**Kick-off: indoor advertising blimp**

Our event crews fly adverts over arena audiences, and hired ships are often not free when we need them. We want our own radio-controlled helium blimp with a 4.5 m hull, lit from inside in colours that can change in flight. We'll build 12 a year.

**Use**
- Cruise at 2 m/s, stop within 3 m, climb, hold still and turn on the spot.
- Fly for 1 hour on our 11.1 V, 5200 mAh packs (138 x 44 x 27 mm, 390 g).
- Carry our camera head (54 wide, 58 high, 45 mm deep, 137 g). It must pan 130 degrees each way, look from 15 degrees up to straight down, and stay level.
- Drop at least 50 g of 85 x 45 mm vouchers on command.
- Carry our two side banners, 120 g each. Each has eight 60 mm hook pads, in two rows 560 mm apart and in columns spaced 605, 795 and 595 mm.

**Limits**
- The filled ship is walked through double doors 1.6 m wide and 2.0 m high.
- Our insurance covers up to 5.5 kg, without the gas.
- Between venues, no rigid item may be longer than 1.0 m.
- Halls are at 15 to 25 C, near sea level.

**Safety**
- If power or radio fails, the ship must come down by itself at less than 1 m/s, even with vouchers aboard.
- Fingers must not reach a propeller (ISO 13857).

**Cost and making**
- Aim for 4,000 euros a ship in parts and labour.
- Our workshop makes stage props in short runs. Tooling for the whole ship may cost 1,000 euros, and two fitters do all the assembly.

## Design

**What the brief fixes**

Lift rules everything. Helium lifts about 1.04 kg per cubic metre at 20 C. Stopping from 2 m/s in 3 m takes 2²/(2 x 3) = 0.67 m/s². With the gas and the air dragged along, about 6.2 kg moves, so braking needs 4.1 N. Drag at cruise is only about 0.4 N.

**1. A hull that lifts its load and still passes the door**

The length is given, so the diameter is the choice. I take 1.44 m: 4.67 m³ lifts 4.85 kg. At 1.3 m the lift falls to about 3.95 kg, while the smaller skin and the equipment still need 4.2 kg. At 1.6 m the hull fills the doorway, and a ship in balance weighs 6 kg, over the insured limit.

Gas pressure of about 1 mbar holds the shape. A frame would cost lift and wouldn't roll up. Four gores and two end caps, drawn as 0.25 mm fabric, about 125 g/m², are welded, with 15 mm tapes over the four long seams. Each gore is cut flat, and I count on 3.5 % stretch to round it.

**2. Balance that fails downward**

Ballast leaves the ship about 10 g heavy with the light on and the tray empty. Seven 50 g and five 10 g bags sit in two belly pockets. Bags come out when banners go on. The propellers carry the vouchers, so the ship still sinks after the drop.

**3. Thrust in every direction from two motors**

Separate lifting fans would add motors that idle in cruise. Instead, two 102 mm propellers sit in ducts on one cross tube that tilts 140 degrees each way. Each gives 3.5 N and can reverse.

- The thrust lines cross the tilt axis, so thrust doesn't load the servo. The weight of all that tilts does: 0.29 kg x 9.81 x about 0.01 m = 0.03 N m, against 0.5 N m rated.
- A 1:1 belt with 60-tooth pulleys takes the servo off the tube's axis, which leaves the bore free for wires. At 0.5 N m the belt pulls 0.5/0.0191 = 26 N.
- The tube is aluminium, 9.98 mm outside and 6.8 mm inside, in two 10 x 15 x 4 bearings. Thrust bends it with 3.5 N x 122 mm = 0.43 N m, about 6 MPa at the lead slot.
- Keys in milled notches hold the ducts parallel. A pin in a collar stops the tube just past each end of travel, before the wires wind up.

**4. Turning while standing still**

Rudders do nothing at rest. Opposed main thrust gives 2 x 3.5 N x 0.16 m = 1.1 N m and leaves none for flying. A small propeller in the lower fin gives 1.1 N x 2.0 m = 2.2 N m, so the four foam fins stay fixed.

**5. Guards that still breathe**

Rings and spokes close both faces of each duct. The main guards' gaps are at most 5.4 mm, with blades at least 21 mm behind the outer faces. At the tail they are at most 3.9 mm, with blades at least 10 mm behind the bars.

The ship flies over audiences and can sink within children's reach, so the standard's distances for ages 3 and over set the gaps: slots up to 6 mm need 20 mm, and slots up to 4 mm need 2 mm. Gaps of 7.7 and 5.8 mm would let more air through, but they would need 40 and 20 mm, and suit only ages 14 and over.

**6. Light from the middle**

A lamp in the gondola would light mostly the belly. Four LED boards on a 240 mm aluminium core stand on the hull's axis instead, on an 850 mm carbon stalk. Red, green and blue are switched separately, so the colour can change in flight. The open core is cooled by the helium, and a 70 C cut-out guards it. The whole lamp leaves through a 60.4 mm port in the belly, so nothing long stays in the rolled hull.

**7. A gondola without a mould**

An injection mould would break the tooling limit. The shell is 1 mm ABS, vacuum-formed over one plug, with walls that lean at least 5.5 degrees so that it releases. Loads go into a chassis of printed side frames between laser-cut laminate plates. Carbon plates would be lighter; laminate is cheaper, and that settles it.

Hook-and-loop round the rim carries about 2 kg on 190 cm², or 0.1 N/cm². Four cords back it up. The pack slides in through a stern hatch.

**8. A steady camera and a dry drop**

Three hollow-shaft gimbal motors turn the camera without gears, with their wires inside. The head sits 11 mm to port to balance its tilt motor, and slots in the roll arm trim it. An error of 5 mm would cost 0.2 kg x 9.81 x 0.005 m = 0.01 N m, against 0.05 N m rated. Four silicone balls, 8.4 N/mm together, carry the 0.52 kg unit at 20 Hz.

The vouchers lie on a hinged flap ahead of the stern. A micro servo swings its arm aside, and the flap falls to 30 degrees and throws them aft, past the camera.

**Making, at twelve a year**

- Gores, caps, fins, plates and front screens: laser-cut flat, with no tools.
- Ducts and tail ring: printed in ASA, which stands motor heat better than PETG. Each prints on its rear guard.
- Frames, tray and camera parts: printed PETG.
- Light port and cap: printed resin, which holds gas.
- Tilt tube: sawn, ground and milled. Collar and spacer: turned.
- Bought: motors, servos, propellers, bearings, belt, carbon tubes, radio and controllers.

**Wiring**

The pack feeds an arming plug, then a 30 A fuse and the power board. Pulling the plug cuts every drive. Duct wires run inside the tilt tube with a slack loop. The tail lead is clipped along the belly.

**Assembly and service**

1. Weld three seams on the bench, the fourth on a horn and the caps on an anvil. Fill with air, test, and bond on the outer patches and holders.
2. Build the chassis on the bench, lower it into the shell and screw on the keel plate.
3. Push the tilt tube through, and tighten the set screws on their flats.
4. Hang the camera unit, and clamp on the ducts.
5. Fit deck, boards and pack bay. Hang the gondola and fit the fins.
6. At the venue, roll out the air, insert the lamp, fill with helium, add the pack and ballast the ship. Load vouchers last.

Two thumb screws open the hatch for a new pack. Its 50 x 46 mm door and the 51 x 30.5 mm bay take the pack's 44 x 27 mm section.

**Check against the brief**

- Hull 4.5 m: met, 4.50 m (4.53 m over the valve cap).
- Doors 1.6 x 2.0 m: met. The ship is 1.44 m wide and 1.73 m high, about 1.75 m with the camera rolled.
- Mass up to 5.5 kg: met. In balance it weighs what the gas lifts, 4.85 kg, or about 5.0 kg at 15 C with vouchers.
- Longest rigid item up to 1.0 m: met, the lamp at 0.86 m.
- Stop in 3 m: to be tested. It needs 4.1 N of reverse thrust; forward thrust is 7 N.
- Colour changes in flight: met, with red, green and blue switched separately.
- Cruise, climb, hover and turn: to be tested.
- 1 hour: to be tested. Light (2.3 A) and camera unit (1.5 A) leave about 1.1 Ah for flying after the small loads, with the pack run flat. If that falls short, the light's current must come down.
- Camera angles: met, 150 degrees each way (130 asked), 20 up (15 asked) and 90 down. Levelling is to be tested.
- Vouchers: the tray holds about 60 g (85 x 45 x 20 mm of paper); the drop is to be tested.
- Banner pads: met, with sixteen 60 mm loop discs. The rows are 560 mm apart in height but up to about 20 mm more round the skin, so a pad can sit 10 mm off its disc's centre.
- Banner weight at 25 C: not shown. Banners take 0.24 kg and warm gas 0.08 kg of the 0.40 kg ballast; the rest is under 2 % of an estimated mass. Weigh the first ship; if it's over, the skin must be lighter.
- Halls at 15 C: met with two more 50 g bags, since the gas then lifts 0.08 kg more. The pockets have room for them.
- Sinking below 1 m/s: to be tested. I estimate 0.2 m/s empty and 0.5 m/s with vouchers. A lost signal stops the motors through the flight controller.
- Finger guards: met as drawn for crew and audience from age 3, by the gaps and distances above. The tail's slots have only 0.1 mm in hand: gauge each tail guard, and narrow them if a 4 mm pin can be pushed through. For younger children the standard gives no distances, so they must not handle the ship. The close bars cost thrust, which must be measured with them on.
- Cost and tooling: not costed. Parts, two fitters' hours and the forming and welding tools must be priced against 4,000 and 1,000 euros. Laminate plates, printed parts and a single forming plug serve them.

**Weak spots**

- The skin is heavy. With banners in a warm hall, only 0.08 kg of lift is left, about what helium of 98.4 % purity costs. The model also names a 0.075 mm film, so the skin's grade and weight must be settled.
- At 1 mbar the skin carries 72 N/m, so 3.5 % stretch needs a fabric softer than about 2 kN/m. A sample must prove it.
- The camera unit's weight lies about 13 mm ahead of the pan axis, which can put 0.24 kg on a ball rated for 0.25 kg. If the weighed unit puts more than that on one ball, it needs stronger balls.
- At 30 degrees of roll with the camera tilted, its upper corner would pass the carrier with about 1 mm to spare, and with the head trimmed fully to port it would touch. The gimbal controller therefore limits the roll to 25 degrees, which leaves about 1.5 mm even then.

design.py (build123d, millimetres) builds the pieces and their assembly, and ends with product, the parts list, where each made piece names the folder of its shop programs. Its other words: bodies: what moves as one, the first standing still; joins: how the copies of a body hold; joints: a tree, each at 0 in the pose drawn; after: joints that move first; holds_by: the pair that keeps a setting, or hand, or load; stops: copies that meet at the end of a range; couples: gears, screws, belts and cables; cables: drawn only; order: each copy with the way it comes from, and how far; show: about six seconds of the product at work; stands: false if it is held, hung or bolted down; yearly: how many are made in a year; spec: the ratings, loads, sizes and flows of such a product; drives: what moves each axis; tools: tool points with their payload; balances: it walks, flies, swims or balances. Part 1 of 4:

FILE: design.py
"""Indoor helium blimp, 4.5 m, lit from inside, with tilting ducts, a tail thruster, a camera gimbal and a voucher drop."""
import functools
import math

from build123d import *


# ---------------------------------------------------------------- hull: nose at x = 0; "around" is 0 on top, 90 to port, 180 below
AXIS_Z = 1012  # hull axis above the camera's underside
HULL_R = 720
BOW_ARCS = [(4600, 8), (3200, 20), (1300, 35), (1000, 52)]  # radius, and the slope at which it ends; a sphere closes each end
STERN_ARCS = [(7100, 8), (6500, 17), (2400, 28), (750, 46)]
TRUE_FILM, STRETCH = 0.075, 0.035
FILM = 0.25
GORE_END = 15  # from nose and tail
NOSE_CAP_SLOPE, TAIL_CAP_SLOPE = -65, 58  # the caps lap over the gores
SEAMS = (45, 135, 225, 315)
TAPE_W, TAPE_T = 15, 0.1
VALVE_HOLE, VALVE_FLANGE, VALVE_NECK, VALVE_H, VALVE_CAP_D, VALVE_CAP_H = 22, 52, 26, 18, 38, 32
PATCH_D, PATCH_T, PATCH_ROW = 60, 1, 280  # banner patches: rows above and below the side
PATCH_X = (1005, 1610, 2405, 3000)
TIE_D, TIE_T, TIE_EYE, TIE_EYE_Z = 36, 1.2, 3, 3.5
BRACE_X = (3905, 4195)  # tie patches on the seams, for the fins' lines
HANDLING_X = 3810  # tie patches on the lower seams
TETHER_X = 300
CORD_X, CORD_AROUND = (1692, 1852), 11  # four safety cords round the gondola's centre of mass
POCKET_X, POCKET_L, POCKET_W, POCKET_H, POCKET_SKIRT, POCKET_HEM, POCKET_BEND = (800, 3300), 104, 138, 11, 9, 15, 2  # each takes ten bags and the trim
BAG_GRAMS, BAG_SIZE, TRIM_GRAMS, TRIM_SIZE, BAG_GAP = 50, (40, 26, 10), 10, (20, 14, 8), 0.6
BAGS, TRIM_BAGS = (3, 4), (3, 2)
CLIP_X, CLIP_AROUND, CLIP_L, CLIP_T, CLIP_BORE, CLIP_MOUTH = (2050, 2350, 2650, 2950, 3200, 3500, 3800), 186, 20, 0.8, 3.4, 1.6
BED = 0.1  # hems and the flat feet of clips and tie patches bed into the film
HOOK_T, HOOK_W = 3, 20  # mated hook-and-loop all round the rim: 190 cm2 for 2 kg

# ---------------------------------------------------------------- light: z points into the hull from the belly
LIGHT_X, LIGHT_HOLE = 2100, 61
PORT_D, PORT_FOOT_D, PORT_H, PORT_PCD, PORT_CAP_T = 94, 82, 8, 72, 3
PORT_BORE, PORT_PLAY, PORT_LEAD_D = 60.4, 0.4, 3  # with its cap off, the port empties the hull
SEAL_BORE, SEAL_CORD, SEAL_ROOT, SEAL_GROOVE = 55, 3, 55.6, 4  # O-ring 55 x 3, squeezed by a fifth
RELIEF_D, RELIEF_STEM, RELIEF_PCD, RELIEF_HOLE = 18, 3, 10, 4  # umbrella valve
STAY_X = 2050  # an elastic cord from the crown keeps the lamp upright
STALK_D, STALK_BORE, STALK_L, STALK_SOCKET = 8, 6, 850, 24
CORE_W, CORE_WALL, CORE_L, CORE_Z = 31.75, 0.9, 240, 596  # an open chimney in the helium, which takes the LEDs' heat
SPIDER_D, SPIDER_T, SPIDER_SPIGOT, SPIDER_RIB = 57, 3, 5, 2
LED_BOARD_L, LED_BOARD_W, LED_BOARD_T = 180, 30, 0.8
CUTOUT_AT, CUTOUT_SIZE = (-105, 9), (20, 7.5, 3.6)  # on a face of the core

# ---------------------------------------------------------------- fins: u along the root toward the tail, v out from the hull
FIN_X, FIN_T, FIN_SPAN, FIN_GAP = 4035, 6, 238, 2
FIN_TRAIL, FIN_ROOT, FIN_TIP = 84, 220, 120
SPAR_D, SPAR_GRIP, SPAR_U, SPAR_LONG, SPAR_SHORT = 4, 0.03, 68, 220, 130
FIN_EYE, FIN_EYE_D, EYELET_BORE, EYELET_FLANGE, EYELET_T = (55, 200), 8, 3, 12, 0.8
HOLDER_L, HOLDER_W, HOLDER_T, SOCKET_D, SOCKET_H, SOCKET_FLOOR = 32, 30, 1.4, 9, 16, 2
THRUSTER_V, RING_BORE, RING_WALL, RING_L, RING_SEAT = 97, 102, 1.4, 31, 12
RING_HUB_D, RING_HUB_T, RING_BOSS_D, RING_BOSS_R = 22, 3, 6.4, 54.4
TAIL_PROP_D, TAIL_PROP_HUB = 96, 6
BAR_W, BAR_H, SCREEN_BAR, SCREEN_T, SPOKES = 1.3, 4, 1.6, 3, 12  # all screens; a bar bears 40 N
DUCT_GAP, TAIL_GAP = 6, 3.9  # between bars that stand 20 and 10 from the blades (ISO 13857, ages 3 and over)

# ---------------------------------------------------------------- gondola: origin on the pan axis, under the floor
GONDOLA_X, GONDOLA_DROP = 1728, 837
FLOOR_FRONT, FLOOR_REAR, FLOOR_HALF, FLOOR_CORNER, FLOOR_EDGE = -89, 147, 62, 28, 6
BOW_RAKE, STERN_RAKE, SIDE_RAKE = 13, 26, 5.5
WALL, WALL_PLAY, RIM_BLEND = 1, 0.4, 3  # the formed wall is up to WALL_PLAY thicker
RIM_FRONT, RIM_REAR, RIM_HALF, RIM_CORNER, PLUG_TOP = -140, 228, 98, 64, 135
PORTHOLE_D, PORTHOLE_Z, PORTHOLE_X, PORTHOLE_BOW = 25, 32, (32, -15), (27, 68)  # the last two: degrees round the bow
HATCH_Z, HATCH_W, HATCH_H, HATCH_T, DOOR_W, DOOR_H, DOOR_CORNER, HATCH_SCREW_Y, HATCH_FRAME_T = 74, 67, 54, 2, 50, 46, 4, 29.5, 5.6
CUSHION_T, HATCH_GAP = 1, 0.9
GRILLE_T, GRILLE_SLOT, GRILLE_PITCH = 3.4, 1.6, 4
BUSH_Z, BUSH_Y, BUSH_HOLE, BUSH_FLATS = 104, 12, 8, 7.3  # strain relief of the tail's and the light's leads
ARMING_X, ARMING_Z, ARMING_BODY, ARMING_FLANGE, ARMING_PITCH, ARMING_MOUTH = 44, 92, (16, 8.5, 12), (34, 16, 3.5), 25, 2  # XT60 panel socket, starboard
CORD_Z, CORD_HOLE_D = 104, 1.5  # passes a safety cord, and holds its knot
KEEL_T, KEEL_FRONT, KEEL_REAR, KEEL_HALF, KEEL_CORNER = 2, -80, 142, 55, 22
FRAME_Y, FRAME_T, FRAME_TOP, FRAME_FRONT, FRAME_REAR = 31, 6, 56, -45, 138
KEEL_SCREW_X, DECK_SCREW_X = (-38, 68, 124), (3, 68, 124)
FRAME_OUT = FRAME_Y + FRAME_T
DECK_T, DECK_FRONT, DECK_REAR, DECK_HALF = 1.5, -72, 164, 46
DECK_TOP = FRAME_TOP + DECK_T
TRAY_NOSE, TRAY_FRONT, TRAY_REAR, TRAY_HALF, TRAY_TOP, TRAY_WALL, TRAY_END, TRAY_SCREW_Z = 34, 44, 131, 28.5, 21, 1.4, 6, 16  # for 85 x 45 vouchers
FLAP_T, FLAP_PLAY, FLAP_OPEN, KNUCKLE_R, KNUCKLE_HALF, PIN_D, PIN_L, PIN_GRIP = 1.8, 0.4, 30, 3.5, 23, 2, 12, 0.01
MOUTH_Z = -KEEL_T - 1.6  # the latch arm clears the keel even under a floor as thick as its sheet
FLAP_ROOT, FLAP_CHEEK = 40, 4  # the flap thickens toward its hinge over this length
FLAP_PROUD, FLAP_LIFT = 0.6, 1.4  # the latch arm clears the tray's mouth; a finger lifts the flap clear of the arm
FLAP_X, FLAP_Z = TRAY_FRONT - KNUCKLE_R, MOUTH_Z - FLAP_PROUD + KNUCKLE_R
LATCH_X, LATCH_Y, LATCH_REACH, LATCH_HOLE = 78, -44.5, 24, 13
BUFFER_D, BUFFER_H, BUFFER_NECK, BUFFER_LIP, BUFFER_X, BUFFER_Y = 13, 11, 7, 10, 24, 19  # four hollow balls, 8.4 N/mm in all: the camera unit swings at 20 Hz
DAMPER_T, STEM_HOLE = 2, 48
TILT_X, TILT_Z, TILT_RANGE = 98, 32, 140
TUBE_D, TUBE_BORE, TUBE_SLOT, TUBE_CHAMFER = 9.98, 6.8, (32, 5), 0.3
CLAMP_FLAT, CLAMP_KEY_L = 4.2, 6  # notches in the tube: their floor from its axis, and the keys that lie in them
SCREW_FLAT, SCREW_FLAT_L, PULLEY_FLATS, COLLAR_FLATS = 4.7, 4, (-45, 45), (0, 45)  # flats under the set screws, in degrees aft of the tube's top
BEARING_BORE, BEARING_D, BEARING_W, BEARING_FLANGE, BEARING_FLANGE_T, BEARING_INNER = 10, 15, 4, 16.5, 0.8, 11.8  # F6700
BEARING_OUT, BEARING_SEAT = FRAME_OUT + BEARING_FLANGE_T, BEARING_D - 0.03
COLLAR_D, COLLAR_L, COLLAR_HOLE_Z, SHOULDER_D, SHOULDER_L, SPACER_D = 18, 9, 5, 11.6, 0.6, 12.4
STOP_PIN_D, STOP_PIN_L, STOP_PIN_GRIP, STOP_PIN_R, STOP_BLOCK_R, STOP_BLOCK_L, STOP_BLOCK_W = 4, 8, 0.03, 5.2, 10, 8, 10
BELT_PITCH, BELT_W, BELT_TEETH, BELT_RISE = 2, 6, 140, 4  # GT2
PULLEY_TEETH, PULLEY_OD, PULLEY_FLANGE, PULLEY_W, PULLEY_HUB_D, PULLEY_HUB_L, PULLEY_Y = 60, 37.69, 42, 9, 20, 7, 49
BELT_C = (BELT_TEETH - PULLEY_TEETH) * BELT_PITCH / 2
SPACER_L = PULLEY_Y - PULLEY_HUB_L - BEARING_OUT
STACK_X, STACK_PITCH, STACK_LOW, STACK_HIGH = -36, 30.5, 6, 15
POWER_L, POWER_W, BOARD_T, CONTROLLER_W = 68, 84, 1.6, 36
SOCKETS = dict(pack=(27, 30), tail=(27, 12), port=(27, -2), starboard=(27, -16), signals=(19.5, 0), controller=(-29, 2), light=(2, -37), camera=(-22, -37), lamps=(18, -37), servo=(-23, 23.5))  # on the power board
PACK_VOLTS, PACK_X, PACK_L, PACK_W, PACK_H, PACK_PLUG_X = 11.1, 93, 138, 44, 27, 148
BAY_PLAY, BAY_WALL, BAY_TAB, BAY_TAB_T, LINER_SIZE = 3.5, 1.4, 8, 2, (96, 8, 5)  # room for a pack that is oversize or swells; four foam strips take it up
BAY_W, BAY_H = PACK_W + 2 * BAY_PLAY, PACK_H + BAY_PLAY
PULL_Y, PULL_SIZE, PULL_FREE = -12, (80, 12, 0.4), 20  # the ribbon that draws the pack out
PAD_T, PAD_Y, PAD_SPAN, PAD_SQUEEZE = 12, 16, (-19, -3), 1  # foam pads between hatch and pack
ESC_X, ESC_Y, ESC_SIZE, TAIL_ESC_AT, DUCT_PLUG_X = 34, 35, (28, 14, 6), (91, 35), 146
RECEIVER_AT, RECEIVER_SIZE = (91, -37), (32, 18, 7)
LEAD_SLOT_X, LEAD_SLOT = 14, (12, 54)

# ---------------------------------------------------------------- ducts: z forward from the rear face, x inboard
DUCT_Y = 160
DUCT_BORE, DUCT_WALL, DUCT_L, DUCT_BEAD, DUCT_AXIS = 108, 1.4, 53.4, 1, 8
DUCT_HUB_D, DUCT_HUB_T, STRUT_W, STRUT_H = 30, 5, 2.4, 9
DUCT_BOSS_R, DUCT_BOSS_L, DUCT_BOSS_ANGLE, TUBE_END = 58.4, 10, 60, 49
LUG_END, LUG_HALF, CLAMP_START, CLAMP_GAP, CLAMP_TOP, CLAMP_SCREW = 79, 14.4, 58, 0.8, 17, (69, 8.4)
TUBE_L = 2 * (DUCT_Y - TUBE_END)
PROP_D, PROP_HUB, PROP_PITCH = 102, 6, 114
LAMP_Z, LAMP_ANGLE = 42, 37
WIRE_Z, WIRE_HOLE_ANGLE, WIRE_EYES, WIRE_EYE = 12, 20, (50, 85, 120), 2  # the lamp's wires leave beside the tube and run round the outside

# ---------------------------------------------------------------- camera unit, in the gondola's coordinates
STEM_D, STEM_WALL, STEM_FLOOR, STEM_SCREW_R, STEM_CABLE = 42, 1.4, 5, 17.2, 10
PAN_TOP, NECK_L, LID_T = -42, 25, 2
PAN_PIN_R, PAN_PIN_D, PAN_PIN_L, PAN_PIN_SEAT, PAN_LUG = 24, 3, 30, 8, 6  # a pin behind the stem stops the pan at 169 degrees each way
PAN_MOTOR = dict(d=40, length=18, bore=8, pcd=19, screw=2.5)
GIMBAL_MOTOR = dict(d=28, length=18, bore=5, pcd=16, screw=2)
NECK_TOP = PAN_TOP - PAN_MOTOR["length"]
LID_TOP = NECK_TOP - NECK_L
CARRIER_TOP = LID_TOP - LID_T
CARRIER_FRONT, CARRIER_REAR, CARRIER_HALF, CARRIER_CORNER, CARRIER_WALL = -76, 127, 32, 14, 1.4
BROW_Z, CARRIER_Z, RAMP_X = -100, -110, -18
LID_SCREWS = [(x, side * y) for x, y in ((-68, 24), (40, 28), (119, 24)) for side in (-1, 1)]
POD_REAR, POD_HALF, POD_Z, POD_SCREW_X, POD_SCREW_Y, BULKHEAD_T = 29, 22.5, -163, (-14, 25), 18.5, 3
CAMERA_X, CAMERA_Z = -62, -146
CAMERA_Y, BALANCE_SLOT = -11, 5  # the head sits to port, against the weight of its tilt motor; the arm slides to trim it
SENSOR_SIZE = (14, 14, 1)  # inertial sensor on the cradle's back
CAMERA_FRONT, CAMERA_BACK, CAMERA_W, CAMERA_H, CAMERA_EDGE, LENS_L, LENS_D = 20, 21, 54, 58, 12, 4, 34
CRADLE_T, CRADLE_BACK_T, CRADLE_H, CAMERA_SCREW_Y, CRADLE_SINK = 5, 3, 24, 12, 2.2
ARM_T, ARM_H, ROLL_FACE_X, ARM_CROSSING = 5, 24, -21, -20
TILT_FACE_Y = CAMERA_W / 2 + CRADLE_T
ARM_Y = CAMERA_Y + TILT_FACE_Y + GIMBAL_MOTOR["length"]
BULKHEAD_X = ROLL_FACE_X + GIMBAL_MOTOR["length"]
STABILISER_X, STABILISER_SIZE, STABILISER_HOLES, STABILISER_POST = -46, (25, 40, 1.2), (19, 34), 6
LINK_X, LINK_SIZE, LINK_HOLES = 94, (36, 36, 16), 25.5
ANTENNA_X, ANTENNA_D, ANTENNA_L, ANTENNA_HEAD, AMBER_X = 59, 30, 38, 24, 7

# ---------------------------------------------------------------- bought units
MAIN_MOTOR = dict(d=27.9, h=17.2, base=25.6, stator=22, stack=5, shaft=5, stud=13, seat=11, mx=16, my=19, screw=3, deep=3, props=[])  # 2205
TAIL_MOTOR = dict(d=18.2, h=11.4, base=15.7, stator=14, stack=4, shaft=1.5, stud=5, seat=7.5, mx=9, my=9, screw=2, deep=2.5, props=[(-2.5, 0), (2.5, 0)])  # 1404
WINCH = dict(l=40.4, w=20, ears=54.5, ear_t=2.5, hx=49.5, hy=10, hole=4.4, up=10, down=26.7, ax=10.1, boss=13, boss_h=1.6, spline=5.9, teeth=25, spline_h=3.8, screw=3)
MICRO = dict(l=22.8, w=12.2, ears=32.3, ear_t=2.5, hx=27.8, hy=0, hole=2.3, up=6.8, down=15.9, ax=6.1, boss=11.6, boss_h=4, spline=4.8, teeth=21, spline_h=3, screw=2)
HORN_T, HORN_CAP, PULLEY_WEB, WASHER_T = 1.5, 1.2, 2, 0.5
LATCH_Z = MICRO["up"] + MICRO["boss_h"] + MICRO["spline_h"] + HORN_CAP - HORN_T + MOUTH_Z - FLAP_PROUD
CLEAR_2, CLEAR_25, CLEAR_3 = 2.5, 3, 3.4  # clearance holes
PILOT_22, PILOT_29, BOSS_D, INSERT_D, INSERT_L, LEAD_IN = 1.8, 2.3, 6.4, 4, 4, 0.4

LOW, HIGH = (Align.CENTER, Align.CENTER, Align.MIN), (Align.CENTER, Align.CENTER, Align.MAX)
UP, DOWN, FORE, AFT, PORT, STARBOARD = (0, 0, 1), (0, 0, -1), (-1, 0, 0), (1, 0, 0), (0, -1, 0), (0, 1, 0)
SIDES = (-1, 1)


def sin(a):
    return math.sin(math.radians(a))


def cos(a):
    return math.cos(math.radians(a))


def tan(a):
    return math.tan(math.radians(a))


def ring_of(radius, count, start=0):
    return [(radius * cos(start + 360 * k / count), radius * sin(start + 360 * k / count)) for k in range(count)]


def corners(length, width, x=0):
    return [(x + i * length / 2, j * width / 2) for i in SIDES for j in SIDES]


def facing(point, way, x_dir=None):
    """A place whose z points the given way."""
    return Location(Plane(origin=point, z_dir=way, x_dir=x_dir or ((0, 1, 0) if abs(way[0]) > 0.5 else (1, 0, 0))))


def holes(places, d, depth, lead_in=0):
    """Holes that run from each place along its -z."""
    with Locations(*places):
        Cylinder(d / 2, depth, align=HIGH, mode=Mode.SUBTRACT)
        if lead_in:
            Cone(d / 2, d / 2 + lead_in, lead_in, align=HIGH, mode=Mode.SUBTRACT)


def block(x0, x1, y0, y1, z0, z1, mode=Mode.ADD):
    with Locations(((x0 + x1) / 2, (y0 + y1) / 2, (z0 + z1) / 2)):
        Box(abs(x1 - x0), abs(y1 - y0), abs(z1 - z0), mode=mode)


def turned(*points):
    """A half section (radius, z), for revolving about z."""
    return Face(Wire.make_polygon([(r, 0, z) for r, z in points]))


def at_height(points, z):
    return [(x, y, z) for x, y in points]


# ================================================================ hull
def hull_arcs():
    """The meridian as tangent arcs from nose to tail: centre x, centre r, radius, first slope, last slope."""
    halves = []
    for way, table in ((-1, BOW_ARCS), (1, STERN_ARCS)):
        x, r, first, arcs = 0, HULL_R, 0, []
        for radius, last in [*table, (None, 90)]:
            radius = radius or r / cos(first)
            cx, cr = x - radius * sin(way * first), r - radius * cos(first)
            arcs.append((cx, cr, radius, *sorted((way * first, way * last))))
            x, r, first = cx + radius * sin(way * last), cr + radius * cos(last), last
        halves.append(arcs[::way])
    shift = halves[0][0][2] - halves[0][0][0]
    return [(cx + shift, *rest) for cx, *rest in halves[0] + halves[1]]


ARCS = hull_arcs()
NOSE_R, TAIL_R = ARCS[0][2], ARCS[-1][2]
HULL_L = ARCS[-1][0] + TAIL_R


def slope_at(x):
    cx, _, radius, _, _ = next(a for a in ARCS if x <= a[0] + a[2] * sin(a[4]))
    return math.degrees(math.asin((x - cx) / radius))


def hull_point(slope, lift=0):
    cx, cr, radius, _, _ = next(a for a in ARCS if slope <= a[4])
    return cx + (radius + lift) * sin(slope), cr + (radius + lift) * cos(slope)


def radius_at(x):
    return hull_point(slope_at(x))[1]


def on_hull(x, around, lift=0):
    """A place on the skin: z outward, x toward the tail."""
    return Rot(around, 0, 0) * Pos(x, 0, radius_at(x)) * Rot(0, slope_at(x), 0) * Pos(0, 0, lift)


def meridian(first, last, lift):
    spans = [(max(first, a[3]), min(last, a[4])) for a in ARCS]
    return [Edge.make_three_point_arc(*(hull_point(s, lift) for s in (p, (p + q) / 2, q))) for p, q in spans if q > p]


def band(first, last, low, high):
    """The section of a layer on the hull, in the XY plane."""
    a, b = meridian(first, last, low), meridian(first, last, high)
    return Face(Wire([*a, Edge.make_line(a[-1] @ 1, b[-1] @ 1), *b, Edge.make_line(a[0] @ 0, b[0] @ 0)]))


def layer(x0, x1, low, high, half_angle, around=0):
    """A piece of a layer on the hull."""
    return Solid.revolve(band(slope_at(x0), slope_at(x1), low, high).rotate(Axis.X, 90 + around - half_angle), 2 * half_angle, Axis.X)


HULL = Pos(0, 0, AXIS_Z)
LIGHT_IN_GORE = on_hull(LIGHT_X, -45)


def make_gore():
    with BuildPart() as gore:  # as the gas rounds it
        with BuildSketch():
            add(band(-80, 80, -FILM, 0))
            with Locations((GORE_END, 0)):
                Rectangle(HULL_L - 2 * GORE_END, 2 * HULL_R, align=Align.MIN, mode=Mode.INTERSECT)
        revolve(axis=Axis.X, revolution_arc=90)
    return gore.part


def make_belly_gore():
    with BuildPart() as gore:
        add(make_gore())
        holes([LIGHT_IN_GORE * Pos(0, 0, 10)], LIGHT_HOLE, 20)
    return gore.part


def make_seam_tape():
    with BuildPart() as tape:  # its ends are welded in under the caps
        add(layer(GORE_END, HULL_L - GORE_END, 0, TAPE_T, 10))
        Box(2 * HULL_L, TAPE_W, 4 * HULL_R, mode=Mode.INTERSECT)
    return tape.part


def end_cap(radius, slope, hole):
    """A piece of a sphere with its pole at the origin."""
    with BuildPart() as cap:
        with BuildSketch(Plane.XZ):
            with Locations((0, -radius)):
                Circle(radius + FILM)
                Circle(radius, mode=Mode.SUBTRACT)
            with Locations((hole / 2, radius * (sin(slope) - 1))):
                Rectangle(radius, radius, align=Align.MIN, mode=Mode.INTERSECT)
        revolve(axis=Axis.Z)
    return cap.part


def make_nose_cap():
    return end_cap(NOSE_R, -NOSE_CAP_SLOPE, 0)


def make_tail_cap():
    return end_cap(TAIL_R, TAIL_CAP_SLOPE, VALVE_HOLE)


def make_fill_valve():
    with BuildPart() as valve:
        with BuildSketch(Plane.XZ):
            Polygon((0, -5), (VALVE_FLANGE / 2, -5), (VALVE_FLANGE / 2, -0.8), (VALVE_NECK / 2, 2), (VALVE_NECK / 2, VALVE_H), (VALVE_HOLE / 2, VALVE_H), (VALVE_HOLE / 2, 1.2), (0, 1.2), align=None)  # the floor is its non-return flap
            with Locations((0, -TAIL_R)):
                Circle(TAIL_R + FILM, mode=Mode.SUBTRACT)
        revolve(axis=Axis.Z)
    return valve.part


def make_valve_cap():
    with BuildPart() as cap:
        revolve(turned((VALVE_NECK / 2, 3), (VALVE_CAP_D / 2, 3), (VALVE_CAP_D / 2, VALVE_H), (VALVE_CAP_D / 4, VALVE_CAP_H), (0, VALVE_CAP_H), (0, VALVE_H), (VALVE_NECK / 2, VALVE_H)), Axis.Z)
        fillet(cap.edges().group_by(Axis.Z)[-1].filter_by(GeomType.CIRCLE), 6)
        with Locations((0, 0, 3)), PolarLocations(VALVE_CAP_D / 2 + 1, 12):
            Cylinder(2.2, VALVE_H, align=LOW, mode=Mode.SUBTRACT)
    return cap.part


def make_banner_patch():
    with BuildPart() as patch:
        with BuildSketch(Plane.YZ):
            with Locations((0, -HULL_R)):
                Circle(HULL_R + PATCH_T)
                Circle(HULL_R, mode=Mode.SUBTRACT)
        extrude(amount=PATCH_D, both=True)
        Cylinder(PATCH_D / 2, 10, mode=Mode.INTERSECT)
    return patch.part


def make_tie_patch():
    with BuildPart() as patch:
        Cylinder(TIE_D / 2, TIE_T, align=LOW)
        with BuildSketch(Plane.XZ):
            Polygon((-8, TIE_T), (8, TIE_T), (2.5, 7), (-2.5, 7), align=None)
            with Locations((0, TIE_EYE_Z)):
                Circle(TIE_EYE / 2, mode=Mode.SUBTRACT)
        extrude(amount=1.5, both=True)
    return patch.part


def pocket_line(x):
    """Half of the pocket's section across the hull, on the middle of its fabric: the floor's edge and the hem's two edges."""
    curve, skirt = radius_at(x) / cos(slope_at(x)), POCKET_W / 2 + POCKET_SKIRT
    return [(POCKET_W / 2, POCKET_H + PATCH_T / 2), *[(y, math.sqrt((curve + PATCH_T / 2 - BED) ** 2 - y**2) - curve) for y in (skirt, skirt + POCKET_HEM)]]


def ballast_pocket(x):
    with BuildPart() as pocket:  # loop fabric, to which the bags' hooks cling
        with BuildSketch(Plane.YZ):
            with BuildLine():
                FilletPolyline(*[(-y, z) for y, z in pocket_line(x)[::-1]], *pocket_line(x), radius=POCKET_BEND + PATCH_T / 2)
            trace(line_width=PATCH_T)
        extrude(amount=POCKET_L / 2, both=True)
    return pocket.part


def make_bow_pocket():
    return ballast_pocket(POCKET_X[0])


def make_stern_pocket():
    return ballast_pocket(POCKET_X[1])


def bag_row(x, count, size, side):
    """Bags side by side on a pocket's floor, ahead of its middle or behind it."""
    return [HULL * on_hull(x, 180) * Pos(side * (size[0] + BAG_GAP) / 2, (k - (count - 1) / 2) * (size[1] + BAG_GAP), POCKET_H - size[2]) for k in range(count)]


def make_cable_clip():
    with BuildPart() as clip:
        with BuildSketch():
            RectangleRounded(CLIP_L, CLIP_L, 3)
        extrude(amount=CLIP_T)
        with BuildSketch(Plane.YZ):
            with Locations((0, CLIP_T + CLIP_BORE / 2 + 0.2)):
                Rectangle(CLIP_BORE + 2, CLIP_BORE + 1.6)
                Circle(CLIP_BORE / 2, mode=Mode.SUBTRACT)
                Rectangle(CLIP_MOUTH, CLIP_BORE, align=(Align.CENTER, Align.MIN), mode=Mode.SUBTRACT)
        extrude(amount=3, both=True)
    return clip.part


# ================================================================ light
LIGHT_IN_HULL = on_hull(LIGHT_X, 180) * Rot(180, 0, 0)
LIGHT = HULL * LIGHT_IN_HULL
PORT_SCREWS = ring_of(PORT_PCD / 2, 3)
PORT_LEAD, RELIEF_AT = (18, 0), (0, 16)
STAY_PATCH = HULL * on_hull(STAY_X, 0, BED - FILM - TIE_D**2 / 8 / HULL_R) * Rot(180, 0, 0)


def make_light_port():
    with BuildPart() as ring:
        bore = PORT_BORE / 2
        revolve(turned((bore + 0.6, -PORT_H), (PORT_FOOT_D / 2, -PORT_H), (PORT_D / 2, -1), (PORT_D / 2, 3), (bore, 3), (bore, 1.5 - PORT_H)), Axis.Z)
        add(layer(LIGHT_X - PORT_D, LIGHT_X + PORT_D, -20, 0, 8, 180).moved(LIGHT_IN_HULL.inverse()), mode=Mode.SUBTRACT)  # saddle for the film
        holes([facing(p, DOWN) for p in at_height(PORT_SCREWS, -PORT_H)], INSERT_D + 0.1, INSERT_L + 1.6)
    return ring.part


def make_port_cap():
    with BuildPart() as cap:
        Cylinder(PORT_FOOT_D / 2, PORT_CAP_T, align=HIGH)
        pilot, root, land = (PORT_BORE - PORT_PLAY) / 2, SEAL_ROOT / 2, (PORT_H - SEAL_GROOVE) / 2
        revolve(turned((root - 2, 0), (pilot, 0), (pilot, land), (root, land), (root, PORT_H - land), (pilot, PORT_H - land), (pilot, PORT_H - LEAD_IN), (pilot - LEAD_IN, PORT_H), (root - 2, PORT_H)), Axis.Z)
        Cylinder(STALK_D / 2 + 2, STALK_SOCKET, align=LOW)
        holes([(0, 0, STALK_SOCKET)], STALK_D + 0.3, STALK_SOCKET, LEAD_IN)
        holes(at_height(PORT_SCREWS, 0), CLEAR_3, PORT_CAP_T)
        with Locations(PORT_LEAD):  # the lead is potted in this cup with epoxy
            Cylinder(5, PORT_H, align=LOW)
        holes([(*PORT_LEAD, PORT_H)], 7, PORT_H)
        holes([(*PORT_LEAD, 0)], PORT_LEAD_D + 0.2, PORT_CAP_T)
        holes([(*RELIEF_AT, 0)], RELIEF_STEM, PORT_CAP_T)
        holes([Pos(*RELIEF_AT) * Pos(*p) for p in ring_of(RELIEF_PCD / 2, 4, 45)], RELIEF_HOLE, PORT_CAP_T)
    return cap.part


def make_port_seal():
    with BuildPart() as seal:
        Torus((SEAL_BORE + SEAL_CORD) / 2, SEAL_CORD / 2)
    return seal.part


def make_relief_valve():
    with BuildPart() as valve:  # its rim lies on the outside of the cap, and lifts
        r, stem = RELIEF_D / 2, RELIEF_STEM / 2
        revolve(turned((0, -1.8), (3, -1.8), (r, -0.4), (r, 0), (r - 1.5, 0), (stem, -0.8), (stem, PORT_CAP_T), (stem + 0.6, PORT_CAP_T), (0.8, PORT_CAP_T + 3), (0, PORT_CAP_T + 3)), Axis.Z)
    return valve.part


def round_tube(d, bore, length):
    with BuildPart() as tube:
        with BuildSketch():
            Circle(d / 2)
            Circle(bore / 2, mode=Mode.SUBTRACT)
        extrude(amount=length)
    return tube.part


CORE_FACES = [facing((x, y, CORE_L / 2), (x, y, 0), UP) for x, y in ring_of(CORE_W / 2, 4)]


def make_light_core():
    with BuildPart() as core:
        with BuildSketch():
            Rectangle(CORE_W, CORE_W)
            Rectangle(CORE_W - 2 * CORE_WALL, CORE_W - 2 * CORE_WALL, mode=Mode.SUBTRACT)
        extrude(amount=CORE_L)
    return core.part


def make_spider():
    with BuildPart() as spider:  # keeps the film off the LEDs, and leaves the core's end open
        with BuildSketch() as cross:
            Circle(STALK_D / 2 + 2)
            for angle in (45, 135):
                Rectangle(SPIDER_D - 2, SPIDER_RIB, rotation=angle)
        extrude(amount=SPIDER_SPIGOT)
        spigot = CORE_W - 2 * CORE_WALL - 0.4
        Box(spigot, spigot, SPIDER_SPIGOT, align=LOW, mode=Mode.INTERSECT)
        chamfer(spider.faces().sort_by(Axis.Z)[-1].edges().filter_by(lambda e: max(abs(e.center().X), abs(e.center().Y)) > spigot / 2 - 0.01), LEAD_IN)
        with BuildSketch():
            Circle(SPIDER_D / 2)
            Circle(SPIDER_D / 2 - SPIDER_RIB, mode=Mode.SUBTRACT)
            add(cross.sketch)
        extrude(amount=-SPIDER_T)
        holes([(0, 0, SPIDER_SPIGOT)], STALK_D + 0.3, SPIDER_SPIGOT + SPIDER_T, LEAD_IN)
    return spider.part


def make_led_board():
    with BuildPart() as board:
        with BuildSketch():
            RectangleRounded(LED_BOARD_L, LED_BOARD_W, 1)
        extrude(amount=LED_BOARD_T)
    return board.part


# ================================================================ fins and tail thruster
STERN_R = STERN_ARCS[2][0]
HOLDER_LEAN = math.degrees(math.asin(SPAR_U / STERN_R))
FIN_AROUND = (0, 90, 270, 180)  # the last carries the thruster
RING_BOSSES = ring_of(RING_BOSS_R, 3, 30)


def root_v(u):
    """Height of the hull under the fin."""
    return math.sqrt(STERN_R**2 - u**2) - STERN_R


def fin_place(around):
    return HULL * on_hull(FIN_X, around) * Rot(90, 0, 0) * Pos(0, 0, -FIN_T / 2)


def holder_place(around, turn):
    return HULL * on_hull(FIN_X, around) * Rot(0, 0, turn) * Pos(SPAR_U, 0, root_v(SPAR_U)) * Rot(0, HOLDER_LEAN, 0)


SPAR_FOOT = root_v(SPAR_U) + SOCKET_FLOOR
RING = fin_place(180) * Location((0, THRUSTER_V, FIN_T + RING_SEAT), (180, 0, 0))
TAIL_STATOR = RING * Pos(0, 0, RING_HUB_T)
TAIL_ROTOR = TAIL_STATOR * Rot(0, 0, -slope_at(FIN_X))


def fin(thruster):
    lead = FIN_TRAIL - FIN_ROOT
    root = [(u, root_v(u) + FIN_GAP) for u in (lead, 0, FIN_TRAIL)]
    with BuildPart() as plate:
        with BuildSketch():
            with BuildLine():
                ThreePointArc(*root)
                Polyline(root[2], (FIN_TRAIL, FIN_SPAN), (FIN_TRAIL - FIN_TIP, FIN_SPAN), root[0])
            make_face()
            for u, length in ((SPAR_U, SPAR_LONG), (-SPAR_U, SPAR_SHORT)):
                with Locations((u, SPAR_FOOT)):
                    Rectangle(SPAR_D + 0.1, 2 * length + 0.6, mode=Mode.SUBTRACT)
                    Rectangle(SOCKET_D + 2, 2 * SOCKET_H - 2, mode=Mode.SUBTRACT)
            with Locations(FIN_EYE):
                Circle(FIN_EYE_D / 2, mode=Mode.SUBTRACT)
            if thruster:
                with Locations((0, THRUSTER_V)):
                    Circle(RING_BORE / 2 + RING_WALL + 0.15, mode=Mode.SUBTRACT)
                    with Locations(*[(x, -y) for x, y in RING_BOSSES]):
                        Circle(RING_BOSS_D / 2 + 0.3, mode=Mode.SUBTRACT)
        extrude(amount=FIN_T)
    return plate.part


def make_fin():
    return fin(False)


def make_thruster_fin():
    return fin(True)


def make_fin_eyelet():
    with BuildPart() as eyelet:  # keeps the lines from cutting the foam
        Cylinder(EYELET_FLANGE / 2, EYELET_T, align=HIGH)
        Cylinder(FIN_EYE_D / 2 - 0.1, FIN_T + EYELET_T, align=LOW)
        chamfer(eyelet.edges().group_by(Axis.Z)[-1], LEAD_IN)
        holes([(0, 0, FIN_T + EYELET_T), facing((0, 0, -EYELET_T), DOWN)], EYELET_BORE, FIN_T, LEAD_IN)
    return eyelet.part


SOCKET_MOUTH = Rot(0, -HOLDER_LEAN, 0) * Pos(0, 0, SOCKET_H)


def make_fin_holder():
    with BuildPart() as holder:
        with BuildSketch():
            RectangleRounded(HOLDER_L, HOLDER_W, 8)
        extrude(amount=HOLDER_T)
        with Locations(SOCKET_MOUTH):
            Cylinder(SOCKET_D / 2, SOCKET_H - 0.5, align=HIGH)
        holes([SOCKET_MOUTH], SPAR_D - SPAR_GRIP, SOCKET_H - SOCKET_FLOOR, LEAD_IN)  # push fit
    return holder.part


def grid(hub, bore, gap, start, bar=BAR_W):
    """Rings, no more than the gap apart, and spokes between a hub and a bore."""
    count = math.ceil((bore / 2 - hub / 2 + bar) / (gap + bar))
    pitch = (bore / 2 - hub / 2 + bar) / count
    with BuildSketch() as bars:
        for k in range(count - 1, 0, -1):
            Circle(hub / 2 + k * pitch)
            Circle(hub / 2 + k * pitch - bar, mode=Mode.SUBTRACT)
        with PolarLocations((hub + bore) / 4, SPOKES, start):
            Rectangle((bore - hub) / 2 + 1, bar)
    return bars.sketch


def screen(bore, rim, gap, bosses, start):
    with BuildPart() as guard:
        with BuildSketch():
            Circle(rim / 2)
            Circle(bore / 2 - 1, mode=Mode.SUBTRACT)
            Circle(8)
            add(grid(16, bore - 2, gap, start, SCREEN_BAR))
            with Locations(*bosses):
                Circle(BOSS_D / 2 + 0.2)
                Circle(CLEAR_3 / 2, mode=Mode.SUBTRACT)
        extrude(amount=SCREEN_T)
    return guard.part


def motor_holes(m):
    return [(m["mx"] / 2, 0), (-m["mx"] / 2, 0), (0, m["my"] / 2), (0, -m["my"] / 2)]


def make_tail_ring():
    r = RING_BORE / 2 + RING_WALL
    with BuildPart() as ring:
        revolve(turned((RING_BORE / 2, 0), (r, 0), (r, RING_SEAT - 3.6), (r + 2.6, RING_SEAT - 1), (r + 2.6, RING_SEAT), (r, RING_SEAT), (r, RING_L), (RING_BORE / 2, RING_L)), Axis.Z)
        extrude(grid(RING_HUB_D, RING_BORE, TAIL_GAP, 30), BAR_H)
        with BuildSketch():
            Circle(RING_HUB_D / 2)
            with PolarLocations(RING_BORE / 4, 3, 90):
                Rectangle(RING_BORE / 2 + 1, STRUT_W)
        extrude(amount=RING_HUB_T)
        with Locations(*RING_BOSSES):
            Cylinder(RING_BOSS_D / 2, RING_L, align=LOW)
        holes(at_height(RING_BOSSES, RING_L), PILOT_29, 10, LEAD_IN)
        holes(at_height(motor_holes(TAIL_MOTOR), RING_HUB_T), CLEAR_2, RING_HUB_T)
        holes([(0, 0, RING_HUB_T)], 4, RING_HUB_T)
    return ring.part


def make_tail_screen():
    return screen(RING_BORE, RING_BORE + 2 * RING_WALL, TAIL_GAP, RING_BOSSES, 30)


# ================================================================ gondola
GONDOLA = Pos(GONDOLA_X, 0, AXIS_Z - GONDOLA_DROP)
KEEL_SCREWS, DECK_SCREWS = ([(x, side * (FRAME_Y + FRAME_T / 2)) for x in row for side in SIDES] for row in (KEEL_SCREW_X, DECK_SCREW_X))
BUFFERS = corners(2 * BUFFER_X, 2 * BUFFER_Y)
STEM_SCREWS = ring_of(STEM_SCREW_R, 3)
STACK_HOLES = corners(STACK_PITCH, STACK_PITCH, STACK_X)
TRAY_X, TRAY_L = (TRAY_NOSE + TRAY_REAR + TRAY_END) / 2, TRAY_REAR + TRAY_END - TRAY_NOSE
TRAY_OPENING = (TRAY_L + 0.8, 2 * (TRAY_HALF + TRAY_WALL) + 0.8, 2)
DAMPER_OUTLINE = (2 * (BUFFER_X + BUFFER_NECK), 2 * (BUFFER_Y + BUFFER_NECK), BUFFER_NECK)  # of the plate, and of the opening under it in the floor
TRAY_SCREW_X = (TRAY_FRONT - TRAY_END / 2, TRAY_REAR + TRAY_END / 2)
SERVO_X, SERVO_Z = TILT_X - BELT_C * cos(BELT_RISE), TILT_Z + BELT_C * sin(BELT_RISE)
SERVO = facing((SERVO_X, FRAME_OUT, SERVO_Z), STARBOARD, FORE)
LATCH = facing((LATCH_X, LATCH_Y, LATCH_Z), DOWN, AFT)
BELT = facing((SERVO_X, PULLEY_Y, SERVO_Z), STARBOARD, (cos(BELT_RISE), 0, -sin(BELT_RISE)))
HALF_TOOTH = Rot(0, 0, 180 / PULLEY_TEETH)
COLLAR = facing((TILT_X, -BEARING_OUT, TILT_Z), PORT, FORE)


def plan_view(front, rear, half, corner):
    """An outline with a half-round bow and a square stern."""
    with BuildSketch() as outline:
        with BuildLine():
            stern = FilletPolyline((front + half, -half), (rear, -half), (rear, half), (front + half, half), radius=corner)
            ThreePointArc(stern @ 1, (front, 0), stern @ 0)
        make_face()
    return outline.sketch.face()


def shell_plan(z, inset):
    return plan_view(FLOOR_FRONT - z * tan(BOW_RAKE) + inset / cos(BOW_RAKE), FLOOR_REAR + z * tan(STERN_RAKE) - inset / cos(STERN_RAKE),
                FLOOR_HALF + z * tan(SIDE_RAKE) - inset / cos(SIDE_RAKE), FLOOR_CORNER + z * tan(SIDE_RAKE) - inset).moved(Pos(0, 0, z))


def on_stern(y, z):
    return facing((FLOOR_REAR + z * tan(STERN_RAKE), y, z), (cos(STERN_RAKE), 0, -sin(STERN_RAKE)), STARBOARD)


def on_side(x, z, side):
    return facing((x, side * (FLOOR_HALF + z * tan(SIDE_RAKE)), z), (0, side * cos(SIDE_RAKE), -sin(SIDE_RAKE)))


def on_bow(angle, z, side):
    half = FLOOR_HALF + z * tan(SIDE_RAKE)
    rake = SIDE_RAKE + (BOW_RAKE - SIDE_RAKE) * sin(angle)
    point = (FLOOR_FRONT - z * tan(BOW_RAKE) + half * (1 - sin(angle)), side * half * cos(angle), z)
    return facing(point, (-sin(angle) * cos(rake), side * cos(angle) * cos(rake), -sin(rake)), (cos(angle), side * sin(angle), 0))


PORTHOLES = [on_side(x, PORTHOLE_Z, side) for x in PORTHOLE_X for side in SIDES] + [on_bow(a, PORTHOLE_Z, side) for a in PORTHOLE_BOW for side in SIDES]
TUBE_HOLES = [on_side(TILT_X, TILT_Z, side) for side in SIDES]
BUSHES = [on_stern(side * BUSH_Y, BUSH_Z) for side in SIDES]
HATCH = on_stern(0, HATCH_Z)
HATCH_SCREWS = [(side * HATCH_SCREW_Y, 0) for side in SIDES]
ARMING = on_side(ARMING_X, ARMING_Z, 1)
ARMING_SCREWS = [(side * ARMING_PITCH / 2, 0) for side in SIDES]
ARMING_OPENING = (ARMING_BODY[0] + 0.6, ARMING_BODY[1] + 0.6, 2)
CORD_HOLES = [on_side(x - GONDOLA_X, CORD_Z, side) for x in CORD_X for side in SIDES]
CORD_TIES = [(x, 180 + side * CORD_AROUND) for x in CORD_X for side in SIDES]
WALL_HOLES = [(PORTHOLES, PORTHOLE_D), (TUBE_HOLES, 13), (CORD_HOLES, CORD_HOLE_D), ([HATCH * Pos(*p) for p in HATCH_SCREWS] + [ARMING * Pos(*p) for p in ARMING_SCREWS], CLEAR_3)]
FLOOR_HOLES = [([(LATCH_X, LATCH_Y)], LATCH_HOLE), (KEEL_SCREWS, CLEAR_3)]


def belly(low, high):
    """A layer on the hull over the gondola."""
    return layer(GONDOLA_X + RIM_FRONT - 20, GONDOLA_X + RIM_REAR + 20, low, high, 10, 180).moved(Pos(-GONDOLA_X, 0, GONDOLA_DROP))


@functools.cache
def shell_plug(inset):
    """The shell's outside (inset 0) or inside (inset WALL), with the hull's belly above its rim."""
    with BuildPart() as plug:
        loft([shell_plan(inset, inset), shell_plan(PLUG_TOP, inset)], ruled=True)
        fillet(plug.faces().sort_by(Axis.Z)[0].edges(), FLOOR_EDGE - inset)
        add(belly(-40, HOOK_T + WALL - inset))
        walls = [f for f in plug.faces() if f.bounding_box().min.Z < 20 and f.bounding_box().max.Z > 100]
        fillet([e for f in walls for e in f.edges() if e.bounding_box().min.Z > 100], RIM_BLEND + inset)
    return plug.part


def rim(grow):
    return plan_view(RIM_FRONT - grow, RIM_REAR + grow, RIM_HALF + grow, RIM_CORNER + grow)


def rim_prism(grow=0):
    return Solid.extrude(rim(grow).moved(Pos(0, 0, -10)), (0, 0, 150))


def make_hook_strip():
    with BuildPart() as strip:  # laid in short lengths, end to end
        add(belly(0, HOOK_T))
        add(rim_prism(), mode=Mode.INTERSECT)
        add(rim_prism(-HOOK_W), mode=Mode.SUBTRACT)
    return strip.part


def bush_opening():
    with BuildSketch() as opening:
        Circle(BUSH_HOLE / 2)
        Rectangle(BUSH_HOLE, BUSH_FLATS, mode=Mode.INTERSECT)
    return opening.sketch


def make_gondola_shell():
    with BuildPart() as shell:
        add(shell_plug(0))
        add(rim_prism(), mode=Mode.INTERSECT)
        add(shell_plug(WALL), mode=Mode.SUBTRACT)
        for places, d in WALL_HOLES:
            holes([p * Pos(0, 0, 3) for p in places], d, 9)
        for points, d in FLOOR_HOLES:
            holes(at_height(points, 2), d, 3)
        with BuildSketch():
            RectangleRounded(*DAMPER_OUTLINE)
            with Locations((TRAY_X, 0)):
                RectangleRounded(*TRAY_OPENING)
        extrude(amount=3, mode=Mode.SUBTRACT)
        with BuildSketch(Plane(HATCH)):
            RectangleRounded(DOOR_W, DOOR_H, DOOR_CORNER)
        extrude(amount=3, both=True, mode=Mode.SUBTRACT)
        with BuildSketch(Plane(ARMING)):
            RectangleRounded(*ARMING_OPENING)
        extrude(amount=3, both=True, mode=Mode.SUBTRACT)
        for place in BUSHES:
            extrude(place * bush_opening(), 3, both=True, mode=Mode.SUBTRACT)
    return shell.part


def make_keel_plate():
    with BuildPart() as keel:
        with BuildSketch():
            add(plan_view(KEEL_FRONT, KEEL_REAR, KEEL_HALF, KEEL_CORNER))
            for points, d in [*FLOOR_HOLES, ([(0, 0)], STEM_HOLE), (BUFFERS, BUFFER_NECK)]:
                with Locations(*points):
                    Circle(d / 2, mode=Mode.SUBTRACT)
            with Locations((TRAY_X, 0)):
                RectangleRounded(*TRAY_OPENING, mode=Mode.SUBTRACT)
        extrude(amount=KEEL_T)
    return keel.part


def make_porthole_grille():
    with BuildPart() as grille:  # lets cooling air in, and keeps fingers off the belt
        with BuildSketch() as slots:
            with GridLocations(0, GRILLE_PITCH, 1, 5):
                Rectangle(PORTHOLE_D, GRILLE_SLOT)
            Circle(PORTHOLE_D / 2 - 2, mode=Mode.INTERSECT)
        Cylinder(PORTHOLE_D / 2 - 0.1, GRILLE_T, align=HIGH)
        chamfer(grille.edges().group_by(Axis.Z)[0], LEAD_IN)
        extrude(slots.sketch, -GRILLE_T, mode=Mode.SUBTRACT)
    return grille.part


def hatch_outline():
    with BuildSketch() as outline:
        RectangleRounded(HATCH_W + 1, HATCH_H, 5)
        with Locations(*HATCH_SCREWS):
            Circle(CLEAR_3 / 2, mode=Mode.SUBTRACT)
    return outline.sketch


def make_hatch():
    with BuildPart() as hatch:
        extrude(hatch_outline(), HATCH_T)
    return hatch.part


def make_hatch_cushion():
    with BuildPart() as cushion:
        extrude(hatch_outline(), CUSHION_T)
        with BuildSketch():
            RectangleRounded(DOOR_W, DOOR_H, DOOR_CORNER)
        extrude(amount=CUSHION_T, mode=Mode.SUBTRACT)
    return cushion.part


PADS = [HATCH * facing((side * PAD_Y - PAD_T / 2, 0, HATCH_GAP), AFT, DOWN) for side in SIDES]


def make_pack_pad():
    room = HATCH.position.X + HATCH_GAP * cos(STERN_RAKE) - (PACK_X + PACK_L / 2 - PAD_SQUEEZE)
    with BuildPart() as pad:  # x inward from the hatch, y up its face
        with BuildSketch():
            Polygon(*[((room + v * sin(STERN_RAKE)) / cos(STERN_RAKE), v) for v in PAD_SPAN], *[(0, v) for v in PAD_SPAN[::-1]], align=None)
        extrude(amount=PAD_T)
    return pad.part


def make_hatch_frame():
    with BuildPart() as frame:
        with BuildSketch():
            RectangleRounded(HATCH_W, HATCH_H - 2, 5)
            RectangleRounded(DOOR_W, DOOR_H, DOOR_CORNER, mode=Mode.SUBTRACT)
        extrude(amount=-HATCH_FRAME_T)
        holes(at_height(HATCH_SCREWS, 0), INSERT_D, HATCH_FRAME_T)
    return frame.part


def ear_holes(s):
    return [(s["ax"] - s["l"] / 2 + i * s["hx"] / 2, y) for i in SIDES for y in sorted({-s["hy"] / 2, s["hy"] / 2})]


def bearing_seat(side):
    return facing((TILT_X, side * FRAME_OUT, TILT_Z), (0, side, 0))

def side_frame(side, windows):
    """A side frame with its bearing seat, screw holes and windows (x from, x to, z from, z to)."""
    with BuildPart() as frame:
        with BuildSketch(Plane.XZ.offset(-side * (FRAME_Y + FRAME_T / 2))) as web:
            with Locations((FRAME_FRONT, WALL)):
                Rectangle(FRAME_REAR - FRAME_FRONT, FRAME_TOP - WALL, align=Align.MIN)
            fillet(web.vertices(), 3)
            for x0, x1, z0, z1 in windows:
                with Locations((x0, z0)):
                    RectangleRounded(x1 - x0, z1 - z0, 3, align=Align.MIN, mode=Mode.SUBTRACT)
        extrude(amount=FRAME_T / 2, both=True)
        holes([bearing_seat(side)], BEARING_SEAT, FRAME_T, 0.3)
        above, below = ([p for p in screws if p[1] * side > 0] for screws in (DECK_SCREWS, KEEL_SCREWS))
        holes(at_height(above, FRAME_TOP) + [facing(p, DOWN) for p in at_height(below, WALL)], PILOT_29, 9, LEAD_IN)
        holes([facing((x, side * FRAME_OUT, TRAY_SCREW_Z), (0, side, 0)) for x in TRAY_SCREW_X], CLEAR_3, FRAME_T)
    return frame.part


def make_port_frame():
    with BuildPart() as frame:
        add(side_frame(-1, [(-33, -2, 6, 51), (8, 35, 6, 51), (40, 63, 26, 51), (47, 84, 14, 22), (73, 85, 27, 51), (93, 119, 6, 19), (119, 133, 25, 42)]))
        block(TILT_X + STOP_BLOCK_R, TILT_X + STOP_BLOCK_R + STOP_BLOCK_L, -FRAME_OUT, -BEARING_OUT - COLLAR_L, TILT_Z - STOP_BLOCK_W / 2, TILT_Z + STOP_BLOCK_W / 2)  # tilt stop
        for (x, _), way in zip(ear_holes(MICRO), (-1, 1)):  # posts for the latch servo
            block(LATCH_X + x - way * 2.2, LATCH_X + x + way * 3.5, -FRAME_OUT, LATCH_Y - 3.5, WALL, LATCH_Z - MICRO["ear_t"])
            holes([(LATCH_X + x, LATCH_Y, LATCH_Z - MICRO["ear_t"])], PILOT_22, LATCH_Z)
    return frame.part


def make_starboard_frame():
    with BuildPart() as frame:
        add(side_frame(1, [(-33, -4, 6, 51), (1, 35, 6, 22), (47, 63, 6, 22), (73, 85, 6, 51), (90, 119, 6, 19), (111, 133, 25, 42)]))
        with BuildSketch(Plane(SERVO)):
            with Locations((WINCH["ax"] - WINCH["l"] / 2, 0)):
                Rectangle(WINCH["l"] + 2, WINCH["w"] + 0.6)
            with Locations(*ear_holes(WINCH)):
                SlotCenterToCenter(1.6, CLEAR_3)  # belt tension
        extrude(amount=-FRAME_T, mode=Mode.SUBTRACT)
    return frame.part


def make_deck():
    with BuildPart() as deck:
        with BuildSketch():
            with Locations(((DECK_FRONT + DECK_REAR) / 2, 0)):
                RectangleRounded(DECK_REAR - DECK_FRONT, 2 * DECK_HALF, 16)
            with Locations(*DECK_SCREWS, *STACK_HOLES):
                Circle(CLEAR_3 / 2, mode=Mode.SUBTRACT)
            with Locations((LEAD_SLOT_X, 0)):
                RectangleRounded(*LEAD_SLOT, 5, mode=Mode.SUBTRACT)
            with Locations((STACK_X, 0), (PACK_X + 40, 0)):
                Circle(13, mode=Mode.SUBTRACT)
        extrude(amount=DECK_T)
    return deck.part


LINER_X = PACK_X - PACK_L / 2 + LINER_SIZE[0] / 2 + 2
LINERS = [place for side in SIDES for place in (facing((LINER_X, side * PAD_Y, DECK_TOP + BAY_H), DOWN), facing((LINER_X, side * BAY_W / 2, DECK_TOP + LINER_SIZE[1]), (0, -side, 0)))]


def make_pack_bay():
    front, rear, half, high = PACK_X - PACK_L / 2, DECK_SCREW_X[-1] + BAY_TAB / 2, BAY_W / 2, BAY_H
    with BuildPart() as bay:  # z up from the deck; the pack slides in from the hatch, against the front wall
        block(front - BAY_WALL, rear, -half - BAY_WALL, half + BAY_WALL, 0, high + BAY_WALL)
        with BuildSketch():
            for x, y in DECK_SCREWS[2:]:
                root, tip = math.copysign(half, y), y + math.copysign(BAY_TAB / 2, y)
                Polygon(*[(x - BAY_TAB / 2 - abs(tip - root), root), (x + BAY_TAB / 2, root), (x + BAY_TAB / 2, tip), (x - BAY_TAB / 2, tip)][::1 if y > 0 else -1], align=None)
        extrude(amount=BAY_TAB_T)
        block(front, rear, -half, half, 0, high, Mode.SUBTRACT)
        chamfer(bay.edges().group_by(Axis.X)[-1].filter_by(lambda e: abs(e.center().Y) < half + 0.1 and 1 < e.center().Z < high + 0.1), 0.5)
        block(rear - 1, PACK_X + PACK_L / 2 - 2, -PAD_Y + PAD_T / 2, PAD_Y - PAD_T / 2, high, high + BAY_WALL)  # keeps the plug off the pack
        chamfer(bay.edges().group_by(Axis.X)[-1].sort_by(Axis.Z)[0], 0.4)
        holes(at_height(DECK_SCREWS[2:], BAY_TAB_T), CLEAR_3, BAY_TAB_T)
        for plane, size in ((Plane.XY.offset(high), 20), (Plane.XZ.shift_origin((0, 0, high / 2 + 1)), 13)):  # windows for air
            with BuildSketch(plane):
                with Locations(((front + rear) / 2, 0)), GridLocations(33, 0, 3, 1):
                    Rectangle(size, size, rotation=45)
            extrude(amount=half + BAY_WALL, both=True, mode=Mode.SUBTRACT)
    return bay.part


PIN_PLACES = [facing((FLAP_X, side * (TRAY_HALF + TRAY_WALL), FLAP_Z), (0, side, 0)) for side in SIDES]
PIN_SEAT = TRAY_HALF + TRAY_WALL - KNUCKLE_HALF - FLAP_PLAY
FLAP_L = TRAY_REAR - FLAP_PLAY - FLAP_X
FLAP_SHUT = -round(math.degrees(FLAP_LIFT / FLAP_L), 2)  # its free edge meets the ribs


def make_drop_tray():
    with BuildPart() as tray:
        with BuildSketch(Plane.XY.offset(MOUTH_Z)):
            with Locations((TRAY_X, 0)):
                RectangleRounded(TRAY_L, 2 * (TRAY_HALF + TRAY_WALL), 2)
        extrude(amount=TRAY_TOP - MOUTH_Z)
        chamfer(tray.edges().group_by(Axis.Z)[0], 0.3)
        for x in TRAY_SCREW_X:  # pads that space the frames
            block(x - TRAY_END / 2, x + TRAY_END / 2, -FRAME_Y, FRAME_Y, TRAY_SCREW_Z - 5, TRAY_TOP)
        block(TRAY_FRONT, TRAY_REAR, -TRAY_HALF, TRAY_HALF, MOUTH_Z, TRAY_TOP - 1.2, Mode.SUBTRACT)
        for side in SIDES:  # ribs that stop the flap
            block(TRAY_REAR - 2, TRAY_REAR, side * KNUCKLE_HALF, side * TRAY_HALF, FLAP_Z - KNUCKLE_R + FLAP_T + FLAP_LIFT, TRAY_TOP - 1.2)
        with BuildSketch(Plane.XZ.shift_origin((FLAP_X, 0, FLAP_Z))):  # room for the knuckle; the flap's tail stops on the slope
            Circle(KNUCKLE_R + FLAP_PLAY)
            Polygon((KNUCKLE_R, 0), (0, 0), (-10, 10 * tan(FLAP_OPEN + 1)), (-10, -KNUCKLE_R), (KNUCKLE_R, -KNUCKLE_R), align=None)
        extrude(amount=KNUCKLE_HALF + FLAP_PLAY, both=True, mode=Mode.SUBTRACT)
        holes([facing((x, side * FRAME_Y, TRAY_SCREW_Z), (0, side, 0)) for x in TRAY_SCREW_X for side in SIDES], PILOT_29, 9, LEAD_IN)
        holes(PIN_PLACES, PIN_D - PIN_GRIP, PIN_SEAT)
    return tray.part


def make_drop_flap():
    half, shoulder, tail, top = TRAY_HALF - FLAP_PLAY, KNUCKLE_R + 1.5, TRAY_NOSE - FLAP_X, FLAP_T - KNUCKLE_R
    with BuildPart() as flap:  # origin on the hinge line; open, it is a chute that throws the vouchers aft, past the camera unit
        with BuildSketch(Plane.XZ):
            Circle(KNUCKLE_R)
            Polygon((0, 0), (tail, 0), (tail + 1.5, -KNUCKLE_R), (FLAP_ROOT, -KNUCKLE_R), (FLAP_ROOT, top), align=None)
        extrude(amount=KNUCKLE_HALF, both=True)
        block(shoulder, FLAP_L, -half, half, -KNUCKLE_R, top)
        for side in SIDES:  # cheeks
            block(shoulder, FLAP_L - 3, side * half, side * (half - FLAP_T), top, top + FLAP_CHEEK)
        holes([facing((0, side * KNUCKLE_HALF, 0), (0, side, 0)) for side in SIDES], PIN_D + 0.3, PIN_L / 2 + 1, 0.3)
    return flap.part


def make_damper_plate():
    with BuildPart() as plate:
        with BuildSketch():
            RectangleRounded(*DAMPER_OUTLINE)
            Circle(12.5, mode=Mode.SUBTRACT)
            with Locations(*BUFFERS):
                Circle(BUFFER_NECK / 2, mode=Mode.SUBTRACT)
            with Locations(*STEM_SCREWS):
                Circle(CLEAR_3 / 2, mode=Mode.SUBTRACT)
        extrude(amount=DAMPER_T)
    return plate.part


def make_power_board():
    with BuildPart() as board:
        with BuildSketch():
            RectangleRounded(POWER_L, POWER_W, 4)
            with GridLocations(STACK_PITCH, STACK_PITCH, 2, 2):
                Circle(3.2 / 2, mode=Mode.SUBTRACT)
        extrude(amount=BOARD_T)
    return board.part


# ================================================================ tilt tube and ducts
DUCTS = [GONDOLA * facing((TILT_X + DUCT_AXIS, side * DUCT_Y, TILT_Z), FORE, (0, -side, 0)) for side in SIDES]
DUCT_R = DUCT_BORE / 2 + DUCT_WALL
DUCT_BOSSES = ring_of(DUCT_BOSS_R, 3, DUCT_BOSS_ANGLE)
NOTCH_Y, NOTCH_L = DUCT_Y - CLAMP_SCREW[0], CLAMP_KEY_L + 0.6
PULLEY_SCREW_Y, COLLAR_SCREW_Y = PULLEY_Y - PULLEY_HUB_L / 2, -BEARING_OUT - COLLAR_HOLE_Z
